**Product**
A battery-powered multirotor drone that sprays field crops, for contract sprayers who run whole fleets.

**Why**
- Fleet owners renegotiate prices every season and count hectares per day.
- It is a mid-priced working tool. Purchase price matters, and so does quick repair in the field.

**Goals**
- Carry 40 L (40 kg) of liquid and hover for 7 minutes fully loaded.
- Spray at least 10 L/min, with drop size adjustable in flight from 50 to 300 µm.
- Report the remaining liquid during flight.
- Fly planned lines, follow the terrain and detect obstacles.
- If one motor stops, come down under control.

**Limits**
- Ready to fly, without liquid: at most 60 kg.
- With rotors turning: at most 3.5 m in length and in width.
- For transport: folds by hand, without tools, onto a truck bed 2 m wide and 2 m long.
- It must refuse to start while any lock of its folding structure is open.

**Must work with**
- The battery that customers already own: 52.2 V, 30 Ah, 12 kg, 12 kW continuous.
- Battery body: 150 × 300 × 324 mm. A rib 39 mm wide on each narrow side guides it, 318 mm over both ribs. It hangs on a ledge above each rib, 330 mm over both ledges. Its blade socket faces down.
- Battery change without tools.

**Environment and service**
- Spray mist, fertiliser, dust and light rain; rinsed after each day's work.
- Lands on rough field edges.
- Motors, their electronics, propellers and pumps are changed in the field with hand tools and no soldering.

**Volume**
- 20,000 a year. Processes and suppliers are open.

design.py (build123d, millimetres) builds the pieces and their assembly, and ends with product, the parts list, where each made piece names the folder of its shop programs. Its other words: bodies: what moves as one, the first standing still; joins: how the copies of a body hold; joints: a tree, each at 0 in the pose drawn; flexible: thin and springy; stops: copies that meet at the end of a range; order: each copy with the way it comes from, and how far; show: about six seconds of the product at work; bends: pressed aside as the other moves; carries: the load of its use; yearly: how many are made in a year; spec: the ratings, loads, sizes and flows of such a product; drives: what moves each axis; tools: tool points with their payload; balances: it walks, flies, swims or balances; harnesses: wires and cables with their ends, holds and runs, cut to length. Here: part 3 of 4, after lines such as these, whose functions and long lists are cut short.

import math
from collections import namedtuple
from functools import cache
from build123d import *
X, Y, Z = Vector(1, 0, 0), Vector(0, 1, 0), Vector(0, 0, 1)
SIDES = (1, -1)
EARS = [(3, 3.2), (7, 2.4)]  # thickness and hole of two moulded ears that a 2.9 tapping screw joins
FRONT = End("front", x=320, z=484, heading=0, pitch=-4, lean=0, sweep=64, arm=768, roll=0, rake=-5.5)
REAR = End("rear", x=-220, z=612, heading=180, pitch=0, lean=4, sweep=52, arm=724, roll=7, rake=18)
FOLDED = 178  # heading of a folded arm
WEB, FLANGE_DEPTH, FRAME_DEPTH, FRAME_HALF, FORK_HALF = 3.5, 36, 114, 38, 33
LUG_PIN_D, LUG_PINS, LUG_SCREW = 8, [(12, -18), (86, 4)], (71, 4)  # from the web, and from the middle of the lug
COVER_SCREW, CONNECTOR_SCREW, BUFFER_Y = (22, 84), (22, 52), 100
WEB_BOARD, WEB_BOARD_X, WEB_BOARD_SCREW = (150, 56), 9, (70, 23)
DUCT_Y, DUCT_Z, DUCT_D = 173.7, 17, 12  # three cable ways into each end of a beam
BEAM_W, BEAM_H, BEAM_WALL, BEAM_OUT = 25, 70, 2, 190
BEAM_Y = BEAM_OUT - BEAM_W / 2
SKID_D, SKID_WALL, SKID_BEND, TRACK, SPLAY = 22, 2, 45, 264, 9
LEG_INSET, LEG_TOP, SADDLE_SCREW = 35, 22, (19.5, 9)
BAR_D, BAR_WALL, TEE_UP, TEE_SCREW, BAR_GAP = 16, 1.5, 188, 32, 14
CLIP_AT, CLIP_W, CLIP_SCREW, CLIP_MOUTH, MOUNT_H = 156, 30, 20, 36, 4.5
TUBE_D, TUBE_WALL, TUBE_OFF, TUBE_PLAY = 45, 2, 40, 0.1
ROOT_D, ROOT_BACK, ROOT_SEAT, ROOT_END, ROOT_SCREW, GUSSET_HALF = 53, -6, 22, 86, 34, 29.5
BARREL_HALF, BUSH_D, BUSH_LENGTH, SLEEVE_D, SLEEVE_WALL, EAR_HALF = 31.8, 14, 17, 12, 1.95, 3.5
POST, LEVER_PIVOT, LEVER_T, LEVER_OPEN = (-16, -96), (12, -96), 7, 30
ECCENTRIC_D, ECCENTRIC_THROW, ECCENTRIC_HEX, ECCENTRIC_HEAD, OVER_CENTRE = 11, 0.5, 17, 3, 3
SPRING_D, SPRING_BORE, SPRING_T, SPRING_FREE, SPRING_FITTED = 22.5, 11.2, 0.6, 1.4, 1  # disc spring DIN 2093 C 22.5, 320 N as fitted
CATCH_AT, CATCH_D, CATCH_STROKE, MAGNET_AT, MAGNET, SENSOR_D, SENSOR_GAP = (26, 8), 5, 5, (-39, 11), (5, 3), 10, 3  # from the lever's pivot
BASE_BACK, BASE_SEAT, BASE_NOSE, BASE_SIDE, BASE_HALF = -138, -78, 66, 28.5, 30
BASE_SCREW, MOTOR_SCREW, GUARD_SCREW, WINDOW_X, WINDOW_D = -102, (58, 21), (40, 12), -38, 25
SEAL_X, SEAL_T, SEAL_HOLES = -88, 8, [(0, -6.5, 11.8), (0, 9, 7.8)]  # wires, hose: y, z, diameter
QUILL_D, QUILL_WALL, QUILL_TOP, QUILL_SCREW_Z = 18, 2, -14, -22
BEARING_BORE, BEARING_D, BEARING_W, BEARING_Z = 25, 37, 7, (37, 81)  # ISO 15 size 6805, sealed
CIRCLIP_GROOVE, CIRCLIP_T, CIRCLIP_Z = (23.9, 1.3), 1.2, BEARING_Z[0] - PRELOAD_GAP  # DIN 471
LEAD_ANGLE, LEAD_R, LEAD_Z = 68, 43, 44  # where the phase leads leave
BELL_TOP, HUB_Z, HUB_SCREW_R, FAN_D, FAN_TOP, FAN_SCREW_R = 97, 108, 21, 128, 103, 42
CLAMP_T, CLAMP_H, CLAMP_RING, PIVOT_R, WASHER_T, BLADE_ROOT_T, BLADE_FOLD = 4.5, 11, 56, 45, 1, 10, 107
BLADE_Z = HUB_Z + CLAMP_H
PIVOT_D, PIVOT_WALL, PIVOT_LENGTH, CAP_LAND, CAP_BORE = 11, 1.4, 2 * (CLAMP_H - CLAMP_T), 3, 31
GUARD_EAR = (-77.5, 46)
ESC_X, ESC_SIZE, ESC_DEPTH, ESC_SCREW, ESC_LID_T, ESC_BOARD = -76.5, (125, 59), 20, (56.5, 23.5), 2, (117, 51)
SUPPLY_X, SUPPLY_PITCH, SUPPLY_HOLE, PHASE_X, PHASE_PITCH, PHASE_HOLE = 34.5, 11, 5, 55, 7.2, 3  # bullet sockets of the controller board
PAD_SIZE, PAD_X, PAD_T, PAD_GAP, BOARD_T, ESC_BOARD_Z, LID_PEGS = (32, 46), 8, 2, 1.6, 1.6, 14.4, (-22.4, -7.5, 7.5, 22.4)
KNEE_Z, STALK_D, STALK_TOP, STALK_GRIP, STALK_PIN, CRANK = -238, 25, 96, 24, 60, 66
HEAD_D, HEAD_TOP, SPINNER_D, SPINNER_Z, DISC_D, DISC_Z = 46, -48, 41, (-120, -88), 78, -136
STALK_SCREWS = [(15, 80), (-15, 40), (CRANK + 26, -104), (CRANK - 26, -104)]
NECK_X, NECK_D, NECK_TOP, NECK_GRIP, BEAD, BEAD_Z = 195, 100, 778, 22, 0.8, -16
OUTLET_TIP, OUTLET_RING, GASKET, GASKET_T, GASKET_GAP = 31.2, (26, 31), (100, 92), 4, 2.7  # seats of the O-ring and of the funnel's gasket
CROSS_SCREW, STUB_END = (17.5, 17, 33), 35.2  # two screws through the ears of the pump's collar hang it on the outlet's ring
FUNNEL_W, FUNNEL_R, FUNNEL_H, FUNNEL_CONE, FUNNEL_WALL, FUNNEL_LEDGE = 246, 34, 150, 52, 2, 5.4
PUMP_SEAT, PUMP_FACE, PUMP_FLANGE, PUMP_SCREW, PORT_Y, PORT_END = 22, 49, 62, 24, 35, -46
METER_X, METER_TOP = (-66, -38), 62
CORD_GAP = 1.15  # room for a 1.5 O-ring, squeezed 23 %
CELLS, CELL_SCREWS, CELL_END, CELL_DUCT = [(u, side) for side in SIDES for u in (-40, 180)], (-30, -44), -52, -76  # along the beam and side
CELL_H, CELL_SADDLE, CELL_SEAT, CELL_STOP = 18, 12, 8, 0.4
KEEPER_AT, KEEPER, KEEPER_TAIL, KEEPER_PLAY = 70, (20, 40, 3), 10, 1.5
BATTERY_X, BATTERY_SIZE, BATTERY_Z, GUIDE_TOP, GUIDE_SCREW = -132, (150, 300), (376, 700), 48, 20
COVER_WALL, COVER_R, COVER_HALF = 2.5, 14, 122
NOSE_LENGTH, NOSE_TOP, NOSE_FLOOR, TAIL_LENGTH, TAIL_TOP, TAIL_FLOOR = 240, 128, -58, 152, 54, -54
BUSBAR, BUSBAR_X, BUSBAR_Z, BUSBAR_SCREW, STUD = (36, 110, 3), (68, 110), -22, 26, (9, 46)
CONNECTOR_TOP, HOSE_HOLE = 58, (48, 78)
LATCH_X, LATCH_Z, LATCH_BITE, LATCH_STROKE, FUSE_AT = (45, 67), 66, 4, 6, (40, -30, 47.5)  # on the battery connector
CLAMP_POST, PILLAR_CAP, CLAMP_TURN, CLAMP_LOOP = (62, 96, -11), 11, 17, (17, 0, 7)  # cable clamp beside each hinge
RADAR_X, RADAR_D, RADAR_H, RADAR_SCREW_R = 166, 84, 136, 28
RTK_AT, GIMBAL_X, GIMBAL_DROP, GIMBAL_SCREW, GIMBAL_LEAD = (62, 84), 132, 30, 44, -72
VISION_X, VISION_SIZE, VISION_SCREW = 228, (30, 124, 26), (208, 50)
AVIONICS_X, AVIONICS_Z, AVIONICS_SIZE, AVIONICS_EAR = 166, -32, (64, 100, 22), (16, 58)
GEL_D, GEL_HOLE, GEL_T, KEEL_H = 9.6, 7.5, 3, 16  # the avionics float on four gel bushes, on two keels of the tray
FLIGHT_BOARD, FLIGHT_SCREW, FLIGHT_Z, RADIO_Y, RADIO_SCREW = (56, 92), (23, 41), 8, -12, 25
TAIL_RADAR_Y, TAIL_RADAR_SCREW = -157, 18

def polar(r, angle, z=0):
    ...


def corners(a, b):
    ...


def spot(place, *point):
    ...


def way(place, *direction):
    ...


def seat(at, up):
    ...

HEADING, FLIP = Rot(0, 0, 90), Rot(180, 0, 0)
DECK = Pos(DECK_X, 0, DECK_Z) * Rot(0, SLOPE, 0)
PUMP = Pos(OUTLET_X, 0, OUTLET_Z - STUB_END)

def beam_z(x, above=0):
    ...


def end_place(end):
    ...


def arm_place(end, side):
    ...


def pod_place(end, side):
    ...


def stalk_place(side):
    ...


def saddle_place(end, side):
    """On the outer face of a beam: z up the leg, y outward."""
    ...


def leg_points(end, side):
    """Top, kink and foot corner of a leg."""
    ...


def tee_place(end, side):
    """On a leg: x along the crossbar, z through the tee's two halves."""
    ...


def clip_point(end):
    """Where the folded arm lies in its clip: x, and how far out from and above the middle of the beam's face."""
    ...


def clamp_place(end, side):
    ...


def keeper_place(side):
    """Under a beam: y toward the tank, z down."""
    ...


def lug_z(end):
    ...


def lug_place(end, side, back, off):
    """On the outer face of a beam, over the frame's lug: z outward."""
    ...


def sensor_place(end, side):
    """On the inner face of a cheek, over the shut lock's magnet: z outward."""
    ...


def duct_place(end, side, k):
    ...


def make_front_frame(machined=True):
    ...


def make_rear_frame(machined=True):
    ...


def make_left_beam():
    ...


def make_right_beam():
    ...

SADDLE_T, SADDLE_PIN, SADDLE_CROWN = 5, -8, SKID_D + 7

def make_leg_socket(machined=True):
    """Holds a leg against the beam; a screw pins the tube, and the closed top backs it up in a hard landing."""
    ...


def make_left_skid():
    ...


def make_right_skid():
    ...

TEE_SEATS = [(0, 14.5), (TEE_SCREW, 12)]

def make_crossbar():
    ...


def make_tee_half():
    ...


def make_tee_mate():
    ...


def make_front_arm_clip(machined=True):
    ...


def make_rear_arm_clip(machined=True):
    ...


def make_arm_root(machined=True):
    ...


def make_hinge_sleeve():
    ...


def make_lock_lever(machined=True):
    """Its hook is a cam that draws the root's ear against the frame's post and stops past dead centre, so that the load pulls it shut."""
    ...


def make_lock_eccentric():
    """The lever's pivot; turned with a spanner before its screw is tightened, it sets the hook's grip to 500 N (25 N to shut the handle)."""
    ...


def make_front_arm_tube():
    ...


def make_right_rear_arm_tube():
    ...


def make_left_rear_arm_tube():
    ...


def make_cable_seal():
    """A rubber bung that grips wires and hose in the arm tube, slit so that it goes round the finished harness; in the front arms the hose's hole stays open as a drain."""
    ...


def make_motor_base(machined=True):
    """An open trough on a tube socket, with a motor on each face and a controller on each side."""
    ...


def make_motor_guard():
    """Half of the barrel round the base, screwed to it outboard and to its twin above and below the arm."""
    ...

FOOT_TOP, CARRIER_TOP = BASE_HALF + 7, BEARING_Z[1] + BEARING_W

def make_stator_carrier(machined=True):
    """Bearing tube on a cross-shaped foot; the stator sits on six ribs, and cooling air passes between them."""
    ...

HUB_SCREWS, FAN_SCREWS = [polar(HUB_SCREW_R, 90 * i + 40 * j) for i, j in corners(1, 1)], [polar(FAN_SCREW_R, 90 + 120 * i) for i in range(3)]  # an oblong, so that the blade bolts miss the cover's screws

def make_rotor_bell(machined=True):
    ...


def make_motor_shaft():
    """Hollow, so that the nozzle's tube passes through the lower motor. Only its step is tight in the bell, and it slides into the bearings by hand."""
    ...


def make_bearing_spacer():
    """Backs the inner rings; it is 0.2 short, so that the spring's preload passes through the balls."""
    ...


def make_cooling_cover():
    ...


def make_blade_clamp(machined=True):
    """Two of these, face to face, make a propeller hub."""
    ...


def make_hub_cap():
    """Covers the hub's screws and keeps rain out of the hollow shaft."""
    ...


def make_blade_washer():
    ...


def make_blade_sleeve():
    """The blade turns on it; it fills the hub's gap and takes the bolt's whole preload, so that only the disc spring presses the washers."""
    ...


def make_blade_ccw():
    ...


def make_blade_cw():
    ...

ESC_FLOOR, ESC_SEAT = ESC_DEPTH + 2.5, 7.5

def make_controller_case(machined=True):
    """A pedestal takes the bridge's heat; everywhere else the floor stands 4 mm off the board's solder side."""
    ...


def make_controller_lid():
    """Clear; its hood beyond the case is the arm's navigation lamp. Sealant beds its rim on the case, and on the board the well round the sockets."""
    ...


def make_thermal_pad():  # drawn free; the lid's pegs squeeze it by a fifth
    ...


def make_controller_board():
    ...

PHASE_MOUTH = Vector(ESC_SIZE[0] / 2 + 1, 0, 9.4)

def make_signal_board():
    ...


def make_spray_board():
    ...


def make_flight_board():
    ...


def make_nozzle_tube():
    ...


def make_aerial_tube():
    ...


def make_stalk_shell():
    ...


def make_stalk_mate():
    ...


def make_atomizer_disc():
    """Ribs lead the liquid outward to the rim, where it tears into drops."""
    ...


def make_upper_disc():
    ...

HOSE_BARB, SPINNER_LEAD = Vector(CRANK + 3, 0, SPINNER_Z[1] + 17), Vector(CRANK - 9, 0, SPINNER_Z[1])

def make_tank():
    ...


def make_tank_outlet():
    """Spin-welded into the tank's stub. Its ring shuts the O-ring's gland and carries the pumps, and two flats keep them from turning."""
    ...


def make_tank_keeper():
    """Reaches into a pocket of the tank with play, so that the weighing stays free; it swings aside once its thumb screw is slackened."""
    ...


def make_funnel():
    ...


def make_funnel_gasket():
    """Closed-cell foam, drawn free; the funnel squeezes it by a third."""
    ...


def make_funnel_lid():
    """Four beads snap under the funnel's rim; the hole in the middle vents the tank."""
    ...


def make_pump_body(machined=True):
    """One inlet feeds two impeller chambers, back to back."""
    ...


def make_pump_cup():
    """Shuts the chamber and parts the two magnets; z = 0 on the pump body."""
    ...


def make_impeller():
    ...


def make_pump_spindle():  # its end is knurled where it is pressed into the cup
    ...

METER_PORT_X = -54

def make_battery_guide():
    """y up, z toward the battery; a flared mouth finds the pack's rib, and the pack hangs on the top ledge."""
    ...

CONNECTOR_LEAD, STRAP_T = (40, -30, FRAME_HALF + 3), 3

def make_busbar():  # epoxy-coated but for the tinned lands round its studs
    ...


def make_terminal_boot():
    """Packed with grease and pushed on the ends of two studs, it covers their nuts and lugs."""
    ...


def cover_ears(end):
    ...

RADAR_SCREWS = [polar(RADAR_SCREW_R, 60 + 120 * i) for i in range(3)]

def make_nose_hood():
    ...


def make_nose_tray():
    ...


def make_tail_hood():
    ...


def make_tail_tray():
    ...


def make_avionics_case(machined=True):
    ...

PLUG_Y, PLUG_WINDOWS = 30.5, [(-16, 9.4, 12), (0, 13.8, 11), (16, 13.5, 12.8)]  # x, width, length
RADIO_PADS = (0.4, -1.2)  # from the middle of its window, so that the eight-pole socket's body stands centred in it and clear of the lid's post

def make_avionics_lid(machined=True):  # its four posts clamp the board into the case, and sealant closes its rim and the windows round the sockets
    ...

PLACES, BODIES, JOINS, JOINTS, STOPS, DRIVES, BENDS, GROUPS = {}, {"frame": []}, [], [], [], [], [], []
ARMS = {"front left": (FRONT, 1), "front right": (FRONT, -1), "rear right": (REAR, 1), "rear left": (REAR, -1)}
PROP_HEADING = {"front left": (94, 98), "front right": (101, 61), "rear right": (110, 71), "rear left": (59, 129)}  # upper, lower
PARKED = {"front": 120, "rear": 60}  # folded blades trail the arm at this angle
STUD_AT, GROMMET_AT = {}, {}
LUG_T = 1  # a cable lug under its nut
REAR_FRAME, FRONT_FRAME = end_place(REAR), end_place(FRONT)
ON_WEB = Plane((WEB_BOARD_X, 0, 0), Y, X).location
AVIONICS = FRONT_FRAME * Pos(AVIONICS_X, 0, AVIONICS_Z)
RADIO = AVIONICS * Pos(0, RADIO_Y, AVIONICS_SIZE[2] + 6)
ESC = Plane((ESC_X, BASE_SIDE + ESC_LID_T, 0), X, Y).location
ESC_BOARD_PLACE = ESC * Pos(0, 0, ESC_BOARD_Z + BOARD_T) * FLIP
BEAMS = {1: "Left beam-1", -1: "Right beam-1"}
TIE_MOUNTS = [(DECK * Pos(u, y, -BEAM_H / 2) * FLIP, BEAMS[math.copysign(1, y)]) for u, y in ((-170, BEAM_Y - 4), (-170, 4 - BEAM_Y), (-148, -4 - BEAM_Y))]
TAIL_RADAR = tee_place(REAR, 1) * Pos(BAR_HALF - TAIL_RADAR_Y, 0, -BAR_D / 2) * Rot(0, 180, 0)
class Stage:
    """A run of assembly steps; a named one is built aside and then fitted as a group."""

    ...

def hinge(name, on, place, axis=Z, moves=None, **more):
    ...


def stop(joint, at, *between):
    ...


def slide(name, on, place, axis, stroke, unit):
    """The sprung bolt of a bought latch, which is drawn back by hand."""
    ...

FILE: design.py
def fit_frame(main):
    main.put("Rear frame", REAR_FRAME)
    for side, piece in zip(SIDES, ("Left beam", "Right beam")):
        main.put(piece, DECK * Pos(0, side * BEAM_Y, 0), X, 130)
    main.put("Front frame", FRONT_FRAME, way(FRONT_FRAME.inverse() * DECK, X), 130)
    for end, side in ARMS.values():  # two pins carry an arm's moment into the beam; the screw holds the corner while a skid is changed
        JOINS.extend([pin, f"{end.name.title()} frame-1", "press"] for pin in main.several("Spring pin", [lug_place(end, side, *p) for p in LUG_PINS], 20))
        main.put("Screw M6x10", lug_place(end, side, *LUG_SCREW))
    for end in (REAR, FRONT):
        for piece, ducts in (("Grommet", (1,)), ("Power grommet", (0, -1))):
            keys = [(end, side, k) for side in SIDES for k in ducts]
            GROMMET_AT.update(zip(keys, main.several(piece, [duct_place(*key) for key in keys], 20)))
            JOINS.extend([GROMMET_AT[key], f"{end.name.title()} frame-1", "press"] for key in keys)
    for end, side in ARMS.values():
        sensor = end_place(end) * sensor_place(end, side)
        main.put("Lock sensor", sensor, -Z, 20)
        main.put("Screw M4x10", sensor * Pos(0, 0, FRAME_HALF - FORK_HALF))
    main.several("Tank buffer", [FRONT_FRAME * seat((0, k * BUFFER_Y, 0), -X) for k in SIDES])
    main.several("Lock nut M6", [FRONT_FRAME * seat((WEB, k * BUFFER_Y, 0), X) for k in SIDES])
    gear = Stage("landing gear")
    gear.put("Left skid", Location())
    for end in (REAR, FRONT):
        gear.put("Tee half", tee_place(end, 1))
        gear.put("Crossbar", tee_place(end, 1), -Z)
        gear.put("Tee half", tee_place(end, -1))
    gear.put("Right skid", Location(), -X, 30)
    for end in (REAR, FRONT):
        for side in SIDES:
            tee = tee_place(end, side)
            gear.put("Tee mate", tee * FLIP)
            for (x, z), screw in zip(TEE_SEATS, ("Screw M4x35", "Screw M4x30")):
                gear.put(screw, tee * Pos(x, 0, z))
                gear.put("Lock nut M4", tee * FLIP * Pos(x, 0, z))
    gear.put("Tail radar", TAIL_RADAR)
    gear.several("Screw M4x25", [TAIL_RADAR * FLIP * Pos(k * TAIL_RADAR_SCREW, 0, BAR_D) for k in SIDES])
    main.fit(gear, -Z, 150)
    for end, side in ARMS.values():
        saddle = saddle_place(end, side)
        main.put("Leg socket", saddle, Y)
        main.several("Screw M5x14", [saddle * seat((a, SADDLE_T, b), Y) for a, b in corners(*SADDLE_SCREW)])
        main.put("Screw M5x10", saddle * seat((0, SADDLE_CROWN, SADDLE_PIN), Y))
    for end, side in ARMS.values():
        x = clip_point(end)[0]
        place = Pos(x, side * BEAM_OUT, beam_z(x)) * Rot(0, 0, 90 - side * 90)
        main.to_beam(side, [place * seat((k * CLIP_SCREW, 0, 0), Y) for k in SIDES])
        main.put(f"{end.name.title()} arm clip", place, Y)
        main.several("Screw M4x12", [place * seat((k * CLIP_SCREW, 3.6, 0), Y) for k in SIDES])  # the heads sink into the soft flange
    for side in SIDES:
        place = Plane((BATTERY_X, side * (BEAM_OUT - BEAM_W), beam_z(BATTERY_X)), side * X, -side * Y).location
        main.to_beam(side, [place * Pos(0, k * GUIDE_SCREW, 0) for k in SIDES])
        main.put("Battery guide", place)
        main.several("Screw M4x12", [place * Pos(0, k * GUIDE_SCREW, 3) for k in SIDES])
    for place, beam in TIE_MOUNTS:
        main.put("Tie mount", place, Z, 20, glue=beam)
    for u, side in CELLS:
        place = DECK * Pos(u, side * BEAM_Y, BEAM_H / 2)
        main.to_beam(side, [place * Pos(x, 0, 0) for x in CELL_SCREWS])
        main.put("Grommet", place * Pos(CELL_DUCT, 0, 0), Z, 20, press=BEAMS[side])
        main.put("Load cell", place)
        main.several("Screw M4x16", [place * Pos(x, 0, CELL_SEAT) for x in CELL_SCREWS])


def build_motor(name, arm, place, spin):
    """place: the fixed side; spin: the same, turned to the propeller's heading."""
    motor, bell = Stage(name + " motor", arm), Stage(name + " bell", name)
    carrier = motor.put("Stator carrier", place)
    for z, origin in zip(BEARING_Z, (-Z, Z)):
        rings = motor.unit("Bearing outer ring", "Bearing inner ring", place * Pos(0, 0, z), name, origin)
        JOINS.append([rings[0], carrier, "press"])
        if z == BEARING_Z[0]:
            motor.put("Bearing spacer", place, body=name)
    stator = motor.put("Stator", place, glue=carrier)
    top = bell.put("Rotor bell", spin)
    shaft = bell.put("Motor shaft", spin, Z, 90, press=top)
    magnets = bell.put("Magnet ring", spin, -Z, glue=top)
    motor.fit(bell, way(place, Z), 80)
    motor.put("Wave spring", place * Pos(0, 0, CIRCLIP_Z), -Z, 20, name)
    motor.put("Circlip", place * Pos(0, 0, CIRCLIP_Z - CIRCLIP_T), -Z, 20, name, snap=shaft)
    DRIVES.append({"joint": name, "by": [stator, magnets], "rated": 10, "peak": 17, "speed": 15000})
    return motor


def build_arm(name, end, side):
    body, place, pod = name + " arm", arm_place(end, side), pod_place(end, side)
    root, arm = place if side > 0 else place * FLIP, Stage(name + " arm", name + " arm")
    tube = arm.put("Front arm tube" if end is FRONT else ("Right" if side > 0 else "Left") + " rear arm tube", place * Pos(0, -side * TUBE_OFF, 0))
    arm.put("Cable seal", pod * Plane.YZ.offset(SEAL_X).location, Z, 30, press=tube)
    casting = arm.put("Arm root", root, -X, 90, glue=tube)
    base = arm.put("Motor base", pod, X, 90, glue=tube)
    for half in (Location(), FLIP):
        arm.put("Screw M5x10", root * Pos(ROOT_SCREW, -TUBE_OFF, 0) * half * Pos(0, 0, GUSSET_HALF))
        arm.put("Screw M5x10", pod * half * Pos(BASE_SCREW, 0, BASE_HALF))
        arm.put("Hinge bush", place * half * Pos(0, 0, BARREL_HALF), press=casting)
    pivot = root * Pos(*LEVER_PIVOT, EAR_HALF)
    lever = arm.put("Lock lever", pivot, body=name + " lock")
    arm.put("Lock magnet", pivot * Pos(*MAGNET_AT, LEVER_T), body=name + " lock", glue=lever)
    washer = arm.put("Disc spring", pivot * Pos(0, 0, LEVER_T))
    arm.put("Lock eccentric", pivot)
    arm.put("Screw M6x25", pivot * Pos(0, ECCENTRIC_THROW, LEVER_T + SPRING_FITTED + ECCENTRIC_HEAD))
    arm.put("Lock nut M6", pivot * Pos(0, ECCENTRIC_THROW, -2 * EAR_HALF) * FLIP)
    catch = [arm.copy(piece, pivot * Pos(*CATCH_AT, LEVER_T), f"{name} {part}") for piece, part in (("Catch body", "lock"), ("Catch pin", "catch"))]
    arm.step(catch, way(pivot, Z), 40)
    arm.put("Aerial tube" if end is FRONT else "Nozzle tube", pod if end is FRONT else stalk_place(side), -Z, glue=base)
    arm.put("Set screw M4x20", pod * seat((0, QUILL_D / 2 - QUILL_WALL + 20, QUILL_SCREW_Z), Y))
    pulled = {name + " catch": CATCH_STROKE}
    fold = hinge(name + " fold", "frame", root, moves=body, range=[0, FOLDED - end.sweep], after=pulled | {name + " lock": LEVER_OPEN})
    hinge(name + " lock", body, pivot, -Z, range=[0, LEVER_OPEN], holds_by=[washer, lever], after=pulled)
    slide(name + " catch", name + " lock", pivot * Pos(*CATCH_AT, LEVER_T), Z, CATCH_STROKE, catch)
    stop(name + " lock", LEVER_OPEN, lever, casting)
    rotors = []
    for deck, half, k, heading in zip(("upper", "lower"), (Location(), FLIP), SIDES, PROP_HEADING[name]):
        rotor, turn = f"{name} {deck} rotor", heading - end.heading - side * end.sweep
        rotors.append((rotor, pod * Rot(0, 0, turn), half, k, turn))
        hinge(rotor, body, pod * Pos(0, 0, k * BLADE_Z))
        arm.fit(build_motor(rotor, body, pod * half, pod * Rot(0, 0, turn) * half), way(pod * half, Z), 200)
        arm.several("Cap screw M5x16", [pod * half * Pos(x, y, FOOT_TOP) for x, y in corners(*MOTOR_SCREW)], 80)
        esc, box = pod * half * ESC, Stage(f"{name} {deck} controller", body)
        case = box.put("Controller case", esc)
        pad = box.put("Thermal pad", esc * Pos(PAD_X, 0, ESC_BOARD_Z + BOARD_T + (PAD_GAP - PAD_T) / 2), -Z, glue=case)
        board = box.put("Controller board", pod * half * ESC_BOARD_PLACE, glue=pad)  # the pad is self-adhesive, and the lid's pegs press the board on it
        box.put("Phase socket", esc, -Z, solder=board)
        box.put("Red lamp lid" if end is FRONT else "Green lamp lid", esc, -Z, glue=case)  # the same sealant stakes the capacitors to the lid
        arm.fit(box, way(esc, Z), 60)
        arm.several("Screw M3x16", [esc * Pos(x, y, ESC_SEAT) for x, y in corners(*ESC_SCREW)])
    return arm, fold, rotors, (casting, lever, tube)


def hang_arm(main, name, end, side, arm, fold, parts):
    (casting, lever, tube), place = parts, arm_place(end, side)
    post = place * Pos(POST[0], side * POST[1], 0)
    arm.put("Hinge sleeve", place, Z, 80, "frame")
    main.fit(arm, way(end_place(end), X), 160)
    sleeve = main.put("Hinge sleeve", post, -side * Y, 20)
    for bolt in (place, post):
        main.put("Cap screw M8x90", bolt * Pos(0, 0, FRAME_HALF), Z, 100)
        main.put("Lock nut M8", bolt * FLIP * Pos(0, 0, FRAME_HALF), Z, 16)
    clip = f"{end.name.title()} arm clip-{1 if name in ('front left', 'rear left') else 2}"
    fold["holds_by"] = [lever, sleeve]  # folded, the arm is held by its clip
    stop(name + " fold", 0, casting, sleeve)
    stop(name + " fold", FOLDED - end.sweep, tube, clip)
    stop(name + " lock", 0, lever, sleeve)
    BENDS.append([clip, tube])


def fit_guard(main, name, pod):
    for half in (Location(), FLIP):
        main.put("Motor guard", pod * half, Y, 90, name + " arm")
        main.several("Screw M4x10", [pod * half * seat((GUARD_SCREW[0], BASE_SIDE + 2.5, k * GUARD_SCREW[1]), Y) for k in SIDES], 60, name + " arm")
    for half in (Location(), FLIP):
        main.put("Tapping screw 2.9x9.5", pod * half * seat((GUARD_EAR[0], EARS[0][0], GUARD_EAR[1]), Y), body=name + " arm")

def fit_propeller(main, side, fold, rotor, spin, half, k, turn):
    """Upper and lower rotors turn opposite ways, and so do neighbours."""
    hub, prop = spin * half, Stage(rotor + " propeller", rotor)
    main.put("Cooling cover", hub, Z, 130, rotor)
    main.several("Screw M3x10", [hub * Pos(p + Z * FAN_TOP) for p in FAN_SCREWS], body=rotor)
    prop.put("Blade clamp", hub * Pos(0, 0, HUB_Z))
    pivots = [spin * Rot(0, 0, angle) * Pos(PIVOT_R, 0, k * BLADE_Z) for angle in (0, 180)]
    fold["after"][rotor] = (-side * PARKED[rotor.split()[0]] - 90 - turn) % 360
    for pivot, letter, j in zip(pivots, "ab", SIDES):
        name = rotor.replace("rotor", "blade " + letter)
        prop.put("Blade sleeve", pivot, k * Z)
        under = pivot * Pos(0, 0, SPRING_FITTED - PIVOT_LENGTH / 2)  # the spring lies below, so that lift seats the blade on the solid side
        stack = [("Disc spring", under * FLIP, -Z, rotor), ("Blade washer", under, Z, rotor),
                 ("Blade CCW" if side * k < 0 else "Blade CW", under * Pos(0, 0, WASHER_T + BLADE_ROOT_T / 2), Z, name), ("Blade washer", under * Pos(0, 0, WASHER_T + BLADE_ROOT_T), Z, rotor)]
        _, washer, blade, _ = [prop.put(piece, place, k * up, body=body) for piece, place, up, body in stack[::k]][::k]
        hinge(name, rotor, pivot, range=[-BLADE_FOLD, BLADE_FOLD], holds_by=[washer, blade])
        fold["after"][name] = 90 * j
    outer = prop.put("Blade clamp", hub * Pos(0, 0, HUB_Z + 2 * CLAMP_H) * FLIP, -Z)
    prop.several("Screw M8x35", [pivot * half * FLIP * Pos(0, 0, CLAMP_H) for pivot in pivots])
    prop.several("Lock nut M8", [pivot * half * Pos(0, 0, CLAMP_H) for pivot in pivots])
    main.fit(prop, way(hub, Z), 130)
    main.several("Cap screw M5x30", [hub * Pos(p + Z * (HUB_Z + 2 * CLAMP_H)) for p in HUB_SCREWS], body=rotor)
    if k > 0:
        main.put("Hub cap", hub * Pos(0, 0, HUB_Z + 2 * CLAMP_H), body=rotor, snap=outer)


def fit_nozzle(main, name, side):
    body, place, joint = name + " arm", stalk_place(side), name.split()[1] + " atomizer"
    head, spinner = place * Pos(CRANK, 0, 0), Stage(joint, body)
    main.put("Stalk mate", place, -Y, body=body)
    unit = spinner.unit("Atomizer motor", "Atomizer spindle", head, joint)
    discs = Stage(joint + " discs", joint)
    disc = discs.put("Atomizer disc", head * Pos(0, 0, DISC_Z))
    discs.put("Upper disc", head * Pos(0, 0, DISC_Z + 5), weld=disc)
    spinner.fit(discs, way(head, -Z), 30)
    spinner.put("Screw M3x10", head * Pos(0, 0, DISC_Z) * FLIP, body=joint)
    main.fit(spinner, way(place, Y), 70)
    main.put("Stalk shell", place, Y, body=body, clamp=unit[0])
    main.several("Tapping screw 2.9x9.5", [place * seat((x, EARS[0][0], z), Y) for x, z in STALK_SCREWS], body=body)
    hinge(joint, body, head * Pos(0, 0, SPINNER_Z[0]))
    DRIVES.append({"joint": joint, "by": unit, "rated": 0.06, "peak": 0.12, "speed": 84000})


def fit_electronics(main):
    for end, board, tray in ((FRONT, "Signal board", "Nose tray"), (REAR, "Spray board", "Tail tray")):
        place = end_place(end)
        main.put(board, place * ON_WEB)
        main.several("Screw M3x6", [place * ON_WEB * Pos(x, y, BOARD_T) for x, y in corners(*WEB_BOARD_SCREW)])
        main.put(tray, place, -Z, 70)
        main.several("Screw M4x10", [place * seat((COVER_SCREW[0], k * COVER_SCREW[1], -FRAME_HALF - 3), -Z) for k in SIDES])
    mount = FRONT_FRAME * Pos(GIMBAL_X, 0, NOSE_FLOOR)
    unit = main.unit("Gimbal", "Camera", mount, "camera tilt", -Z, Pos(0, 0, -GIMBAL_DROP))
    main.several("Screw M4x10", [mount * Pos(0, k * GIMBAL_SCREW, COVER_WALL) for k in SIDES])
    hinge("camera tilt", "frame", mount * Pos(0, 0, -GIMBAL_DROP), Y, range=[-30, 94])
    DRIVES.append({"joint": "camera tilt", "by": unit, "rated": 0.08, "peak": 0.15, "speed": 90})
    for end in (FRONT, REAR):
        for x in BUSBAR_X:
            bar, pole = end_place(end) * Pos(x, 0, BUSBAR_Z), Stage(f"{end.name} {'plus' if x == BUSBAR_X[0] else 'minus'} busbar")
            copper = pole.put("Busbar", bar)
            studs = [STUD_AT.setdefault((end, x + a, b), pole.copy("Clinch stud M5", bar * Pos(a, b, -BUSBAR[2]))) for a, b in corners(*STUD)]
            studs += [pole.copy("Clinch stud M8", bar * Pos(0, 0, -BUSBAR[2]))] if end is REAR else []
            pole.step(studs, way(bar, -Z), 20)
            JOINS.extend([stud, copper, "press"] for stud in studs)
            main.fit(pole, way(bar, Z), 60)
            main.several("Tapping screw 3.5x13", [bar * Pos(0, k * BUSBAR_SCREW, 0) for k in SIDES])
    unit = main.unit("Battery connector", "Battery latch", REAR_FRAME, "battery latch")
    slide("battery latch", "frame", REAR_FRAME * Pos(LATCH_X[0], 0, LATCH_Z), X, LATCH_STROKE, unit)
    main.put("Fuse", REAR_FRAME * Plane(FUSE_AT, Z, X).location, Z, 20, press=unit[0])
    main.several("Screw M4x10", [REAR_FRAME * Pos(CONNECTOR_SCREW[0], k * CONNECTOR_SCREW[1], FRAME_HALF + 4) for k in SIDES])
    straps = [REAR_FRAME * Pos(x, 0, BUSBAR_Z + STRAP_T) for x in BUSBAR_X]
    main.several("Terminal nut M8", straps, 20)
    JOINS.extend([cap, f"Clinch stud M8-{i}", "press"] for i, cap in enumerate(main.several("Stud cap", straps, 20), 1))


def fit_avionics(main):
    box, lid = Stage("avionics"), AVIONICS * Pos(0, 0, AVIONICS_SIZE[2])
    case = box.put("Avionics case", AVIONICS)
    JOINS.extend([bush, case, "press"] for bush in box.several("Gel bush", [AVIONICS * Pos(x, y, -GEL_T) for x, y in corners(*AVIONICS_EAR)]))
    box.put("Flight board", AVIONICS * Pos(0, 0, FLIGHT_Z))
    box.put("Avionics lid", lid)
    box.several("Screw M3x20", [lid * Pos(x, y, 2) for x, y in corners(*FLIGHT_SCREW)])
    box.put("Radio", RADIO)
    box.several("Screw M3x6", [RADIO * Pos(k * RADIO_SCREW, 0, 2) for k in SIDES])
    main.fit(box, way(AVIONICS, Z), 70)
    main.several("Tapping screw 3.5x19", [AVIONICS * Pos(x, y, 3 + GEL_T) for x, y in corners(*AVIONICS_EAR)])
    main.put("Stereo camera", FRONT_FRAME * Pos(VISION_X, 0, 0))
    main.several("Tapping screw 3.5x13", [FRONT_FRAME * Pos(VISION_SCREW[0], k * VISION_SCREW[1], 3 - VISION_SIZE[2] / 2) for k in SIDES])


def fit_hoods(main):
    for end in (FRONT, REAR):  # the harnesses lie by now
        main.several("Terminal nut M5", [end_place(end) * Pos(x + a, b, BUSBAR_Z + LUG_T) for x in BUSBAR_X for a, b in corners(*STUD)])
        pairs = [(x, k) for x in BUSBAR_X for k in SIDES]
        boots = main.several("Terminal boot", [end_place(end) * Pos(x, k * STUD[1], BUSBAR_Z) * Rot(0, 0, 90 - 90 * k) for x, k in pairs], 20)
        JOINS.extend([boot, STUD_AT[end, x + j * STUD[0], k * STUD[1]], "press"] for boot, (x, k) in zip(boots, pairs) for j in SIDES)
        main.several("Cable clamp", [clamp_place(end, side) for side in SIDES])
        main.several("Tapping screw 3.5x13", [clamp_place(end, side) * Pos(0, 0, 2) for side in SIDES])
    nose, tail, radar = Stage("nose"), Stage("tail"), FRONT_FRAME * Pos(RADAR_X, 0, NOSE_TOP)
    nose.put("Nose hood", FRONT_FRAME)
    nose.put("Radar", radar)
    nose.several("Screw M4x10", [radar * seat(p - Z * COVER_WALL, -Z) for p in RADAR_SCREWS])
    tail.put("Tail hood", REAR_FRAME)
    for k in SIDES:
        aerial = REAR_FRAME * Pos(RTK_AT[0], k * RTK_AT[1], TAIL_TOP)
        tail.put("RTK aerial", aerial)
        tail.put("Thin nut M12", aerial * FLIP * Pos(0, 0, COVER_WALL))
    for end, hood in ((FRONT, nose), (REAR, tail)):
        main.fit(hood, Z, 120)
        main.several("Screw M4x10", [end_place(end) * Pos(COVER_SCREW[0], k * COVER_SCREW[1], FRAME_HALF + 3) for k in SIDES], 100)
        main.several("Tapping screw 3.5x13", [end_place(end) * Pos(x, y, 3) for x, y in cover_ears(end)])


def fit_tank(main):
    vessel, pumps = Stage("tank"), Stage("pumps")
    tank = vessel.put("Tank", Location())
    vessel.put("Tank outlet", PUMP, -Z, 30, weld=tank)
    main.fit(vessel, Z, 450)
    JOINS.extend([tank, f"Load cell-{i + 1}", "rests"] for i in range(len(CELLS)))
    for side in SIDES:
        main.to_beam(side, [keeper_place(side)])
        main.put("Tank keeper", keeper_place(side), -Y, 30)
        main.put("Thumb screw", keeper_place(side) * Pos(0, 0, KEEPER[2]), Z, 20)
    pumps.put("Pump body", PUMP)
    for side, name in zip(SIDES, ("left pump", "right pump")):
        place, wet = PUMP * Plane((0, side * PUMP_FACE, 0), X, side * Y).location, Stage(name + " wet end")
        wheel = wet.put("Impeller", place, body=name)
        magnet = wet.put("Impeller magnet", place, body=name, glue=wheel)
        cup = wet.put("Pump cup", place)
        wet.put("Pump spindle", place, -Z, press=cup)
        wet.put("Pump O-ring", place * Pos(0, 0, CORD_GAP / 2), -Z)
        pumps.fit(wet, way(place, Z), 40)
        unit = pumps.unit("Pump motor", "Pump rotor", place, name)
        for k in SIDES:  # the nuts are held behind the flange
            pumps.step([pumps.copy("Lock nut M3", place * Pos(j * PUMP_SCREW, k * PUMP_SCREW, -4.92) * FLIP) for j in SIDES], way(place, k * Y), 40)
        pumps.several("Screw M3x16", [place * Pos(x, y, 6) for x, y in corners(PUMP_SCREW, PUMP_SCREW)])
        JOINS.append([magnet, unit[1], "magnet"])  # a coupling through the cup's wall, whose halves never touch
        hinge(name, "frame", place)
        DRIVES.append({"joint": name, "by": unit, "rated": 0.12, "peak": 0.2, "speed": 48000})
    pumps.put("Inlet O-ring", PUMP * Pos(0, 0, PUMP_SEAT + 1.5))
    main.fit(pumps, -Z, 70)
    for piece, j, travel in (("Screw M4x45", 1, 50), ("Lock nut M4", -1, 12)):
        main.several(piece, [PUMP * seat((j * CROSS_SCREW[0], k * CROSS_SCREW[1], CROSS_SCREW[2]), j * X) for k in SIDES], travel)
    main.several("Outlet O-ring", [PUMP * seat((PORT_END - CORD_GAP / 2, k * PORT_Y, 0), -X) for k in SIDES])
    main.put("Flow meter", PUMP, -X)
    main.put("Tapping screw 3.5x13", PUMP * seat((METER_X[1] - 3, 0, 0), -X))
    neck = Pos(NECK_X, 0, NECK_TOP + 0.08)  # what trimming leaves on the neck
    main.put("Funnel gasket", neck * Pos(0, 0, (GASKET_GAP - GASKET_T) / 2))
    funnel = main.put("Funnel", neck, snap=tank)
    main.put("Strainer", neck * Pos(0, 0, FUNNEL_LEDGE), Z, 240, rests=funnel)
    main.put("Funnel lid", neck * Pos(0, 0, FUNNEL_H), snap=funnel)


def fit_battery(main):
    battery = main.put("Battery", Pos(BATTERY_X, 0, 0), Z, 400)
    main.steps[-1]["aside"] = {"Battery latch-1": [round(v, 3) for v in way(HEADING * REAR_FRAME, X) * LATCH_STROKE]}
    JOINS.extend([battery, f"Battery guide-{i}", "rests"] for i in (1, 2))  # it hangs on the guides, and the latch keeps it down


def assemble():
    main, arms = Stage(), {}
    fit_frame(main)
    fit_electronics(main)
    for name, (end, side) in ARMS.items():
        arm, fold, rotors, parts = arms[name] = build_arm(name, end, side)
        hang_arm(main, name, end, side, arm, fold, parts)
    fit_avionics(main)
    for name, (end, side) in ARMS.items():
        _, fold, rotors, _ = arms[name]
        for rotor in rotors:
            fit_propeller(main, side, fold, *rotor)
        if end is REAR:
            fit_nozzle(main, name, side)
        else:
            main.put("Link aerial", pod_place(end, side), -Z, body=name + " arm", glue=f"Aerial tube-{SIDES.index(side) + 1}")
    for hand in ("left", "right"):  # the front arm folds first
        front, rear = arms["front " + hand][1], arms["rear " + hand][1]
        front["after"] |= {joint: value for joint, value in rear["after"].items() if not joint.endswith(("lock", "catch"))}
        rear["after"] |= front["after"] | {front["name"]: front["range"][1]}
    fit_tank(main)
    for name, (end, side) in ARMS.items():
        fit_guard(main, name, pod_place(end, side))
    fit_hoods(main)
    fit_battery(main)
    return GROUPS + main.steps


def at_work(turns, spray, tilt):
    """Joint values after so many turns of the propellers and of pumps and atomizers."""
    rotors = {f"{name} {deck} rotor": -side * k * 360 * turns for name, (_, side) in ARMS.items() for deck, k in zip(("upper", "lower"), SIDES)}
    return rotors | {f"{hand} {unit}": 540 * spray for hand in ("left", "right") for unit in ("pump", "atomizer")} | {"camera tilt": tilt}


def folding(turns):
    """After landing: blades parked and catches pulled, locks opened, then the front arms folded, then the rear ones."""
    folds = [joint for joint in JOINTS if joint["name"].endswith("fold")]
    spun = at_work(turns, 0, 0)
    parked = {name: value + spun.get(name, 0) for joint in folds for name, value in joint["after"].items() if not name.endswith(("fold", "lock"))}
    return [parked, {name + " lock": LEVER_OPEN for name in ARMS}, *({joint["name"]: joint["range"][1] for joint in folds if joint["name"].startswith(end.name)} for end in (FRONT, REAR))]


def thread(male, d, pitch, start, length):
    return {"male": male, "d": d, "pitch": pitch, "from": tuple(start), "to": tuple(Vector(start) + Z * length)}


ORDER = assemble()

# ---------------------------------------------------------------- electrics
# VBAT  52 V, 232 A in hover, 345 A at most: battery (its button and protection board switch everything off) - blade connector - rear busbars - a link in each beam - front busbars.
#       Each speed controller plugs on its own AWG12 pair from the busbars (29 A, 77 A for seconds) and takes its motor's three leads (34 A), all on 4 mm bullets (60 A, 100 A for seconds).
#       The spray board takes 9 A from the connector behind a 15 A fuse and feeds, each behind a 3 A fuse, two pumps, two atomizers (2 A each, speed by PWM) and the link to the signal board.
# +12V  four 1 A converters on the signal board, each with its own fuse: flight board with radio; radar; stereo camera; gimbal with spotlights.
#       One on the spray board, with a fuse for each of flow meter, tail radar and the flight board's reserve feed, which runs through the other beam.
# +3V3  on each board for its controller, and for the four load cells. The motors have no brakes or encoders, and the pilot stops them by radio.
# The speed controllers have a CAN bus of their own (MOTH, MOTL; 500 kbit/s, which bears stubs of 5 m) and a serial line (BACKUP) that repeats every throttle command.
# Their cables carry no ground, and their screens end at the hub alone, so no motor current returns through signal wires. All else is on CANH and CANL.
# The lock sensors at each end lie in series (LOCKS). Both cameras send their video by coax to the radio's encoder.
# Board plugs are sealed JST JWPF (IPX7, 3 A). Only three-pole ones carry 52 V, and like plugs on one board have like voltages.
# The flight board's sockets have four, six and eight poles, so each lead fits its own alone. Blanking pins seal the four spare ways of the radio's plug.
VOLTS, MOTOR_AMPS, PHASE_AMPS, BULLET = 52, 29, 34, {"amps": 60, "mm2": 4}
COMMAND = ["MOTH", "MOTL", "BACKUP"]
ARM_PINS, FEED_PINS = [*COMMAND, "GND"] * 2, ["VLINK", "GND", "BACKUP"]
LOCK_PINS = {1: ["LOCKS", "LOCK_LOOP"], -1: ["LOCK_LOOP", "GND"]}


def bus(rail):
    return [rail, "GND", "CANH", "CANL"]


LINK_PINS, CONTROL_PINS = [*bus("+12V_RESERVE"), *COMMAND[:2]], ["+12V_RESERVE", "GND", "BACKUP", "LOCKS", *COMMAND[:2]]
SIGNAL_SOCKETS = {"feed": ((-38, 18), FEED_PINS), "link": ((37, 18), LINK_PINS), "avionics": ((7, 18), bus("+12V")), "control": ((21, 18), CONTROL_PINS),
                  "radar": ((-8, 18), bus("+12V_RADAR")), "stereo": ((-22, 18), bus("+12V_STEREO")), "gimbal": ((-68, -10), bus("+12V_LAMP"))}
SPRAY_SUPPLY = (-26, 17)
SPRAY_SOCKETS = {"feed": ((29, 18), FEED_PINS), "link": ((-40, 3), LINK_PINS), "battery": ((-13, 19), ["CANH", "CANL"]), "tail radar": ((-53, -12), [*bus("+12V_TAIL"), None, None]),
                 "meter": ((54, -12), [*bus("+12V_METER"), None, None]), "left pump": ((41, -12), ["VPUMP_L", "GND", "PUMP_L"]), "right pump": ((41, 2), ["VPUMP_R", "GND", "PUMP_R"]),
                 **{f"cell {i}": (at, ["+3V3", "GND", f"SP{i}", f"SN{i}"]) for i, at in enumerate(((-68, -8), (-41, 18), (68, -8), (41, 18)), 1)}}
for arm_name, (arm_end, arm_side) in ARMS.items():
    hub = SIGNAL_SOCKETS if arm_end is FRONT else SPRAY_SOCKETS
    hub |= {arm_name: ((arm_side * 54, 17), ARM_PINS), arm_name + " lock": ((arm_side * 68, 10), LOCK_PINS[arm_side])}
for arm_name, arm_side, letter in (("rear right", 1, "R"), ("rear left", -1, "L")):
    SPRAY_SOCKETS[arm_name + " atomizer"] = ((arm_side * 54, 2), ["VDISC_" + letter, "GND", "DISC_" + letter])
FLIGHT_SOCKETS = {"avionics": ((PLUG_WINDOWS[0][0], PLUG_Y), bus("+12V")), "control": ((PLUG_WINDOWS[1][0], PLUG_Y), CONTROL_PINS),
                  "radio": ((PLUG_WINDOWS[2][0] + RADIO_PADS[0], PLUG_Y + RADIO_PADS[1]), ["+12V_RADIO", "GND", "TX", "RX", *[None] * 4])}
CONTROLLER_LEADS = [85, 100] * 2  # supply and command; long enough to unplug a controller that is held off its seat
CUT_LENGTHS = {"front phases": [57], "rear phases": [57], "front arm": [49, 55, 95, 860, *CONTROLLER_LEADS, 118, 115],
               "rear arm": [49, 55, 95, 815, *CONTROLLER_LEADS, 385, 1064, 55, 60, 245, 135, 145, 90], "power link": [150, 560, 150, 185, 559, 190], "RTK lead": [950],
               "feed link": [925], "bus link": [915], "battery lead": [60, 75], "front lock lead": [130], "rear lock lead": [105],
               "load cell 1": [345], "load cell 2": [595], "load cell 3": [345], "load cell 4": [595], "avionics lead": [180], "control lead": [200], "radar lead": [230], "stereo lead": [230],
               "gimbal lead": [140], "radio lead": [85], "stereo video": [110], "gimbal video": [180], "tank": [260, 320, 60, 215, 205, 50, 60, 45], "tail radar lead": [95, 75, 440]}
COLOURS = {"GND": "black", "CANH": "white", "CANL": "blue", "MOTH": "orange", "MOTL": "violet", "BACKUP": "grey"}
HARNESSES = []


def at(place, *point):
    return [round(v, 2) for v in spot(HEADING * place, *point)]


def toward(place, *direction):
    return [round(v, 4) for v in way(HEADING * place, *direction)]


def plug(board, name):
    sockets, first = {"Signal": (SIGNAL_SOCKETS, 1), "Spray": (SPRAY_SOCKETS, 2), "Flight": (FLIGHT_SOCKETS, 1)}[board]
    early = {"Signal": {"after": "@rear left arm"}, "Spray": {"after": "Tail tray-1"}}.get(board, {})  # before the avionics or the battery connector stand in front of it
    return {"board": board + " board-1", "ref": f"J{list(sockets).index(name) + first}", "keyed": "number of poles, and label", "fitted_in_place": True, **early}


def terminal(copy, by, place, point, out, row=None, **more):
    return {"on": copy, "by": by, "at": at(place, point), "out": toward(place, out), **({"row": toward(place, row)} if row else {}), **more}


def lug(end, pole, side, for_arm):
    """Arms go on the inner studs of the two busbars, links on the outer ones."""
    x, y = BUSBAR_X[pole] + STUD[0] * (1 if for_arm != bool(pole) else -1), side * STUD[1]
    return terminal(STUD_AT[end, x, y], "ring M5", end_place(end), (x, y, BUSBAR_Z), side * Y, Z)


def hold(place, point, along, **how):
    return {"at": at(place, point), "along": toward(place, along), **how}


def tied(mount, d, along):
    return hold(TIE_MOUNTS[mount][0], (0, 0, MOUNT_H + d / 2 + 0.1), along, tie=f"Tie mount-{mount + 1}")


def cores(nets, first, second, size, amps=0.1, skip=0):
    """Pin to pin; the first end's pins start after skip."""
    return [[net, f"{first}.{skip + i}", f"{second}.{i}", f"{size} {COLOURS.get(net, 'red' if net[0] in 'V+' else ('yellow', 'green')[i % 2])}", amps if net[0] in "V+G" else 0.05] for i, net in enumerate(nets, 1) if net]


def harness(name, after, ends, holds, runs, wires=(), cables=()):
    lengths = iter(CUT_LENGTHS[" ".join(word for word in name.split() if word not in ("left", "right", "upper", "lower"))])

    def measured(via):
        return [item for i, step in enumerate(via) for item in ([step, next(lengths, 0)] if isinstance(step, str) and i + 1 < len(via) else [step])]

    runs = [run | {"via": measured(run["via"])} if isinstance(run, dict) else measured(run) for run in runs]
    HARNESSES.append({"name": name, "after": after, "ends": ends, "holds": holds, "runs": runs, "wires": wires, "cables": cables})


def twisted(*via):
    return {"via": via, "cover": "twisted"}


def through_beam(side):
    """Way points of the signal leads from the tail to the nose, by the upper ducts."""
    turn = [(34, 120), (30, 152), (16, DUCT_Y - 2), (-14, DUCT_Y)]
    rear, front = ([at(end_place(end), x, j * y, lug_z(end) + DUCT_Z) for x, y in turn] for end, j in ((REAR, -side), (FRONT, side)))
    return [*rear, *(at(DECK, u, side * DUCT_Y, 11) for u in (-180, 0, 180)), *reversed(front)]


def wire_link(side, hand):
    """Plus runs through the middle ducts and minus through the lower ones; the front lugs are crimped on after threading."""
    ends, holds, runs = {}, {}, []
    for i, (pole, bow) in enumerate((("plus", [(42, 100, -16)]), ("minus", [(96, 92, -28), (58, 110, -28)]))):
        ways = []
        for end, j in ((REAR, -side), (FRONT, side)):
            name, z = f"{end.name} {pole}", lug_z(end) - i * DUCT_Z
            ends[name] = lug(end, i, j, False) | {"fitted_in_place": end is FRONT}
            holds[name + " grommet"] = hold(duct_place(end, j, -i), (0, 0, -2.5), Z, by=GROMMET_AT[end, j, -i])
            ways.append([name, *(at(end_place(end), x, j * y, height) for x, y, height in (*bow, (32, 150, z), (18, DUCT_Y - 3, z))), name + " grommet"])
        runs.append([*ways[0], *(at(DECK, u, side * (BEAM_Y - 1), -i * 11) for u in (-185, 0)), *reversed(ways[1])])
    harness(hand + " power link", "Battery connector-1", ends, holds, runs,
            [["VBAT", "rear plus.1", "front plus.1", "AWG8 silicone red", 2 * MOTOR_AMPS], ["GND", "rear minus.1", "front minus.1", "AWG8 silicone black", 2 * MOTOR_AMPS]])


def coax(first, second):
    return {"kind": "PTFE coax RG178", "d": 1.8, "from": first, "to": second}


def wire_arm(i, name, end, side):
    """The finished harness is drawn through the tube while the motor base is still open; its inboard ends are fastened once the arm hangs."""
    frame, root, pod = end_place(end), arm_place(end, side) * Pos(0, -side * TUBE_OFF, 0), pod_place(end, side)
    hung, hub = {"after": f"@{name} arm"}, "Signal" if end is FRONT else "Spray"
    ends = {"plus": lug(end, 0, side, True) | hung, "minus": lug(end, 1, side, True) | hung, "hub": plug(hub, name) | hung}
    power, hose = (hold(pod, (SEAL_X, y, z), X, by=f"Cable seal-{i + 1}") for y, z, _ in SEAL_HOLES)
    holds = {"body": hold(clamp_place(end, side), CLAMP_LOOP, side * Y, by=f"Cable clamp-{i + 1}", after=f"Cable clamp-{i + 1}"), "tip": power}
    runs = [["plus", "body"], ["minus", "body"], ["hub", "body"], ["body", at(root, -24, 0, -4), at(root, 10, 0, -6), at(root, 200, 0, -10), "tip"]]
    wires, cables = [], []
    for j, (deck, half) in enumerate((("upper", pod), ("lower", pod * FLIP))):
        n = 2 * i + j + 1
        board = f"Controller board-{n}"
        ends |= {deck: {"board": board, "ref": "J1", "by": "bullet", "keyed": "pin for plus, socket for minus", **BULLET}, deck + " command": {"board": board, "ref": "J2"}}
        runs += [["tip", at(half, -58, 6, 0), deck], ["tip", *(at(pod, x, SIDES[j] * y, z) for x, y, z in ((-60, -4, -4), (-46, -16, -10), (-31, -8, -7))), deck + " command"]]
        wires += [["VBAT", "plus.1", deck + ".1", "AWG12 silicone red", MOTOR_AMPS], ["GND", "minus.1", deck + ".2", "AWG12 silicone black", MOTOR_AMPS]]
        cables.append({"kind": "3x0.14 twisted screened PTFE cable", "d": 2.6, "from": "hub", "to": deck + " command",
                       "cores": [[net, str(4 * j + pin), str(pin), COLOURS[net], 0.05] for pin, net in enumerate(COMMAND, 1)]})
        harness(f"{name} {deck} phases", f"@{name} {deck} controller",
                {"bridge": terminal(f"Phase socket-{n}", "bullet", half * ESC, PHASE_MOUTH, X, Y, pitch=PHASE_PITCH, **BULLET),
                 "motor": terminal(f"Stator-{n}", "lead", half, polar(LEAD_R, LEAD_ANGLE, LEAD_Z), -Z, polar(1, LEAD_ANGLE + 90))},
                {}, [["bridge", "motor"]], [[net, f"bridge.{pin}", f"motor.{pin}", "AWG12 silicone " + colour, PHASE_AMPS] for pin, net, colour in ((1, "W", "blue"), (2, "V", "yellow"), (3, "U", "red"))])
    sensor = frame * sensor_place(end, side)
    harness(name + " lock lead", "Tail tray-1", {"board": plug(hub, name + " lock"), "sensor": terminal(f"Lock sensor-{i + 1}", "lead", sensor, (-SENSOR_D / 2, 0, -8), -X, Z)},
            {}, [twisted("board", "sensor")], cores(LOCK_PINS[side], "board", "sensor", "AWG26 PTFE"))
    if end is FRONT:
        ends |= {"radio": terminal("Radio-1", "SMA", RADIO, (-20, side * 24, 12), -X, after="@avionics"), "aerial": terminal(f"Link aerial-{i + 1}", "lead", pod, (0, 0, QUILL_TOP), Z)}
        runs += [["radio", at(frame, 92, side * 60, 10), "body"], ["tip", at(pod, -56, 0, -2), at(pod, -22, 0, 14), "aerial"]]
        cables.append(coax("radio", "aerial"))
    else:
        stalk, motor, hand = stalk_place(side), f"Atomizer motor-{i - 1}", -side
        ends |= {"atomizer": terminal(motor, "lead", stalk, SPINNER_LEAD, Z, Y), "nozzle": terminal(motor, "fitting", stalk, HOSE_BARB, Z - X),
                 "meter": terminal("Flow meter-1", "fitting", PUMP, (METER_PORT_X, hand * PORT_Y, METER_TOP + 10), Z, after="Flow meter-1"), "outlet": plug(hub, name + " atomizer") | hung}
        holds |= {"beam": tied(SIDES.index(hand), 8, -X), "bung": hose, "neck": hold(pod, (-34, 0, 12), X), "knee": hold(stalk, (0, 0, STALK_GRIP + 10), -Z)}
        runs += [["meter", at(Location(), -41, hand * 70, 400), at(Location(), -44, hand * 160, 510), "beam", at(frame, 0, side * 150, -84), at(frame, 36, side * 104, -96),
                  at(frame, HOSE_HOLE[0], side * HOSE_HOLE[1], TAIL_FLOOR), at(frame, 44, side * 96, 4), at(root, -34, 0, 12), at(root, 10, 0, 12), at(root, 200, 0, 12), "bung", "neck"],
                 ["tip", "neck"], {"via": ["neck", *(at(stalk, 0, 0, z) for z in range(QUILL_TOP - KNEE_Z, STALK_PIN, -40)), "knee"], "cover": "tape"},
                 ["knee", at(stalk, 32, 0, -30), "nozzle"], ["knee", at(stalk, 17, 0, -25), at(stalk, 42, 0, -50), "atomizer"], ["outlet", "body"]]
        wires += cores(SPRAY_SOCKETS[name + " atomizer"][1], "outlet", "atomizer", "AWG24 PTFE", 2)
        cables.append({"kind": "PU hose 8x6", "d": 8, "from": "meter", "to": "nozzle"})
    harness(name + " arm", f"Set screw M4x20-{i + 1}", ends, holds, runs, wires, cables)


def wire_body():
    nose, tail, world, fitted = FRONT_FRAME, REAR_FRAME, Location(), "Funnel lid-1"
    for side, hand in zip(SIDES, ("left", "right")):
        wire_link(side, hand)
        harness(hand + " RTK lead", fitted,
                {"aerial": terminal(f"RTK aerial-{1 + (side > 0)}", "SMA", tail, (RTK_AT[0], -side * RTK_AT[1], TAIL_TOP - 11), -Z), "radio": terminal("Radio-1", "SMA", RADIO, (-20, side * 8, 12), -X)},
                {}, [["aerial", *through_beam(side), at(nose, 70, side * 50, 22), "radio"]], cables=[coax("aerial", "radio")])
    for name, socket, side in (("feed link", "feed", -1), ("bus link", "link", 1)):
        harness(name, fitted, {"rear": plug("Spray", socket), "front": plug("Signal", socket)}, {}, [twisted("rear", *through_beam(side), "front")], cores(SPRAY_SOCKETS[socket][1], "rear", "front", "AWG24 PTFE", 0.7))
    harness("battery lead", fitted, {"connector": terminal("Battery connector-1", "lead", tail, CONNECTOR_LEAD, X, Y), "board": {"board": "Spray board-1", "ref": "J1"}, "data": plug("Spray", "battery")}, {},
            [["connector", at(tail, 58, -32, 30), "board"], twisted("connector", at(tail, 58, -26, 30), "data")],
            [*cores(["GND", "VBAT"], "connector", "board", "AWG16 silicone", 9), *cores(SPRAY_SOCKETS["battery"][1], "connector", "data", "AWG26 PTFE", skip=2)])
    for i, (u, side) in enumerate(CELLS, 1):
        cell = DECK * Pos(u, side * BEAM_Y, BEAM_H / 2)
        harness(f"load cell {i}", fitted, {"board": plug("Spray", f"cell {i}"), "cell": terminal(f"Load cell-{i}", "lead", cell, (CELL_END, 0, 5), -X, Y)}, {},
                [twisted("board", *through_beam(side)[:4], at(cell, CELL_DUCT - 24, 0, -14), at(cell, CELL_DUCT, 0, -1), "cell")], cores(SPRAY_SOCKETS[f"cell {i}"][1], "board", "cell", "AWG26 PTFE"))
    for name, end, points, amps in (
            ("avionics", plug("Flight", "avionics"), [at(nose, 124, 24, 36)], 0.5),
            ("control", plug("Flight", "control"), [at(nose, 136, 34, 44)], 0.2),
            ("radar", terminal("Radar-1", "M8 4", nose, (RADAR_X, 0, NOSE_TOP), -Z, keyed="length"), [at(nose, 90, 30, 50), at(nose, 150, 10, 60)], 0.9),
            ("stereo", terminal("Stereo camera-1", "lead", nose, (VISION_X - 9, 0, VISION_SIZE[2] / 2), Z, Y), [at(nose, 190, -10, 44)], 0.3),
            ("gimbal", terminal("Gimbal-1", "lead", nose, (GIMBAL_X, GIMBAL_LEAD, NOSE_FLOOR), Z, Y), [at(nose, 46, -68, -34), at(nose, 110, GIMBAL_LEAD, -38)], 0.8)):
        harness(name + " lead", fitted, {"board": plug("Signal", name), "unit": end}, {}, [twisted("board", *points, "unit")], cores(SIGNAL_SOCKETS[name][1], "board", "unit", "AWG26", amps))
    harness("radio lead", fitted, {"board": plug("Flight", "radio"), "unit": terminal("Radio-1", "lead", RADIO, (14, 16, 22), Z, X)}, {},
            [["board", at(RADIO, 15, 30, 38), "unit"]], cores(FLIGHT_SOCKETS["radio"][1], "board", "unit", "AWG26", 0.4))
    for name, copy, point, y, points in (("stereo", "Stereo camera-1", (VISION_X - 9, -24, VISION_SIZE[2] / 2), -8, [at(nose, 196, -24, 62)]),
                                         ("gimbal", "Gimbal-1", (GIMBAL_X + 4, GIMBAL_LEAD, NOSE_FLOOR), -24, [at(nose, 136, -72, 30), at(nose, 150, -54, 62)])):
        harness(name + " video", fitted, {"camera": terminal(copy, "lead", nose, point, Z), "radio": terminal("Radio-1", "SMA", RADIO, (0, y, 22), Z)}, {}, [["camera", *points, "radio"]], cables=[coax("camera", "radio")])
    outlets = ("left pump", "right pump", "meter")
    harness("tank", fitted,
            {**{name + " outlet": plug("Spray", name) for name in outlets}, "meter": terminal("Flow meter-1", "M8 4", PUMP, (METER_PORT_X, 0, METER_TOP), Z),
             **{name: terminal(f"Pump motor-{i}", "M8 3", PUMP, (-27, side * (PUMP_FACE + 62), 0), -X, keyed="length") for i, name, side in zip((1, 2), outlets, SIDES)}},
            {"bay": hold(tail, (HOSE_HOLE[0] - 4, HOSE_HOLE[1] - 9, -36), -Z), "beam": tied(2, 5.3, X), "fork": hold(world, (-42, -6, 350), -Z)},
            [{"via": ["bay", at(tail, HOSE_HOLE[0] - 4, HOSE_HOLE[1] - 9, TAIL_FLOOR), at(tail, 20, 110, -76), at(tail, -16, 170, -62), "beam", at(world, -36, -170, 500), "fork"], "cover": "braid"},
             ["fork", "meter"], *(["fork", at(PUMP, -78, side * 90, 60), name] for name, side in zip(outlets, SIDES)), *([name + " outlet", "bay"] for name in outlets)],
            [wire for name, size, amps in zip(outlets, ("AWG24", "AWG24", "AWG26"), (2, 2, 0.1)) for wire in cores(SPRAY_SOCKETS[name][1], name + " outlet", name, size, amps)])
    _, kink, foot = leg_points(REAR, -1)
    up = (kink - foot).normalized()
    harness("tail radar lead", fitted, {"board": plug("Spray", "tail radar"), "unit": terminal("Tail radar-1", "lead", TAIL_RADAR, (-10, 50, 10), Y, X)},
            {name: hold(world, foot + up * run + Y * (SKID_D / 2 + 2.4), up, tie="Right skid-1") for name, run in (("low", 320), ("high", 390))},
            [{"via": ["unit", "low", "high", at(tail, 40, 120, -110), at(tail, 54, -50, -84), at(tail, HOSE_HOLE[0] - 4, 9 - HOSE_HOLE[1], TAIL_FLOOR), at(tail, 42, -52, -24), "board"], "cover": "braid"}],
            cores(SPRAY_SOCKETS["tail radar"][1], "board", "unit", "AWG26", 0.3))


for index, (arm_name, arm_at) in enumerate(ARMS.items()):
    wire_arm(index, arm_name, *arm_at)
wire_body()


def copies(name, piece):
    return [place * piece for place in PLACES[name]]


if __name__ == "__main__":
    assembly = Compound(children=[
        *copies("Front frame", make_front_frame()),  # Front frame
        *copies("Rear frame", make_rear_frame()),  # Rear frame
        *copies("Left beam", make_left_beam()),  # Left beam
        *copies("Right beam", make_right_beam()),  # Right beam
        *copies("Leg socket", make_leg_socket()),  # Leg socket
        *copies("Left skid", make_left_skid()),  # Left skid
        *copies("Right skid", make_right_skid()),  # Right skid
        *copies("Crossbar", make_crossbar()),  # Crossbar
        *copies("Tee half", make_tee_half()),  # Tee half
        *copies("Tee mate", make_tee_mate()),  # Tee mate
        *copies("Front arm clip", make_front_arm_clip()),  # Front arm clip
        *copies("Rear arm clip", make_rear_arm_clip()),  # Rear arm clip
        *copies("Arm root", make_arm_root()),  # Arm root
        *copies("Hinge sleeve", make_hinge_sleeve()),  # Hinge sleeve
        *copies("Lock lever", make_lock_lever()),  # Lock lever
        *copies("Lock eccentric", make_lock_eccentric()),  # Lock eccentric
        *copies("Front arm tube", make_front_arm_tube()),  # Front arm tube
        *copies("Right rear arm tube", make_right_rear_arm_tube()),  # Right rear arm tube
        *copies("Left rear arm tube", make_left_rear_arm_tube()),  # Left rear arm tube
        *copies("Cable seal", make_cable_seal()),  # Cable seal
        *copies("Motor base", make_motor_base()),  # Motor base
        *copies("Motor guard", make_motor_guard()),  # Motor guard
        *copies("Stator carrier", make_stator_carrier()),  # Stator carrier
        *copies("Rotor bell", make_rotor_bell()),  # Rotor bell
        *copies("Motor shaft", make_motor_shaft()),  # Motor shaft
        *copies("Bearing spacer", make_bearing_spacer()),  # Bearing spacer
        *copies("Cooling cover", make_cooling_cover()),  # Cooling cover

        *copies("Blade clamp", make_blade_clamp()),  # Blade clamp
        *copies("Hub cap", make_hub_cap()),  # Hub cap
        *copies("Blade washer", make_blade_washer()),  # Blade washer
        *copies("Blade sleeve", make_blade_sleeve()),  # Blade sleeve
        *copies("Blade CCW", make_blade_ccw()),  # Blade CCW
        *copies("Blade CW", make_blade_cw()),  # Blade CW
        *copies("Controller case", make_controller_case()),  # Controller case
        *copies("Red lamp lid", make_controller_lid()),  # Red lamp lid
        *copies("Green lamp lid", make_controller_lid()),  # Green lamp lid
        *copies("Thermal pad", make_thermal_pad()),  # Thermal pad
        *copies("Controller board", make_controller_board()),  # Controller board
        *copies("Signal board", make_signal_board()),  # Signal board
        *copies("Spray board", make_spray_board()),  # Spray board
        *copies("Flight board", make_flight_board()),  # Flight board
        *copies("Nozzle tube", make_nozzle_tube()),  # Nozzle tube
        *copies("Aerial tube", make_aerial_tube()),  # Aerial tube
        *copies("Stalk shell", make_stalk_shell()),  # Stalk shell
        *copies("Stalk mate", make_stalk_mate()),  # Stalk mate
        *copies("Atomizer disc", make_atomizer_disc()),  # Atomizer disc
        *copies("Upper disc", make_upper_disc()),  # Upper disc
        *copies("Tank", make_tank()),  # Tank
        *copies("Tank outlet", make_tank_outlet()),  # Tank outlet
        *copies("Tank keeper", make_tank_keeper()),  # Tank keeper
        *copies("Funnel", make_funnel()),  # Funnel
        *copies("Funnel gasket", make_funnel_gasket()),  # Funnel gasket
        *copies("Funnel lid", make_funnel_lid()),  # Funnel lid
        *copies("Pump body", make_pump_body()),  # Pump body
        *copies("Pump cup", make_pump_cup()),  # Pump cup
        *copies("Impeller", make_impeller()),  # Impeller
        *copies("Pump spindle", make_pump_spindle()),  # Pump spindle
        *copies("Battery guide", make_battery_guide()),  # Battery guide
        *copies("Busbar", make_busbar()),  # Busbar
        *copies("Terminal boot", make_terminal_boot()),  # Terminal boot
        *copies("Nose hood", make_nose_hood()),  # Nose hood
        *copies("Nose tray", make_nose_tray()),  # Nose tray
        *copies("Tail hood", make_tail_hood()),  # Tail hood
        *copies("Tail tray", make_tail_tray()),  # Tail tray
        *copies("Avionics case", make_avionics_case()),  # Avionics case
        *copies("Avionics lid", make_avionics_lid()),  # Avionics lid
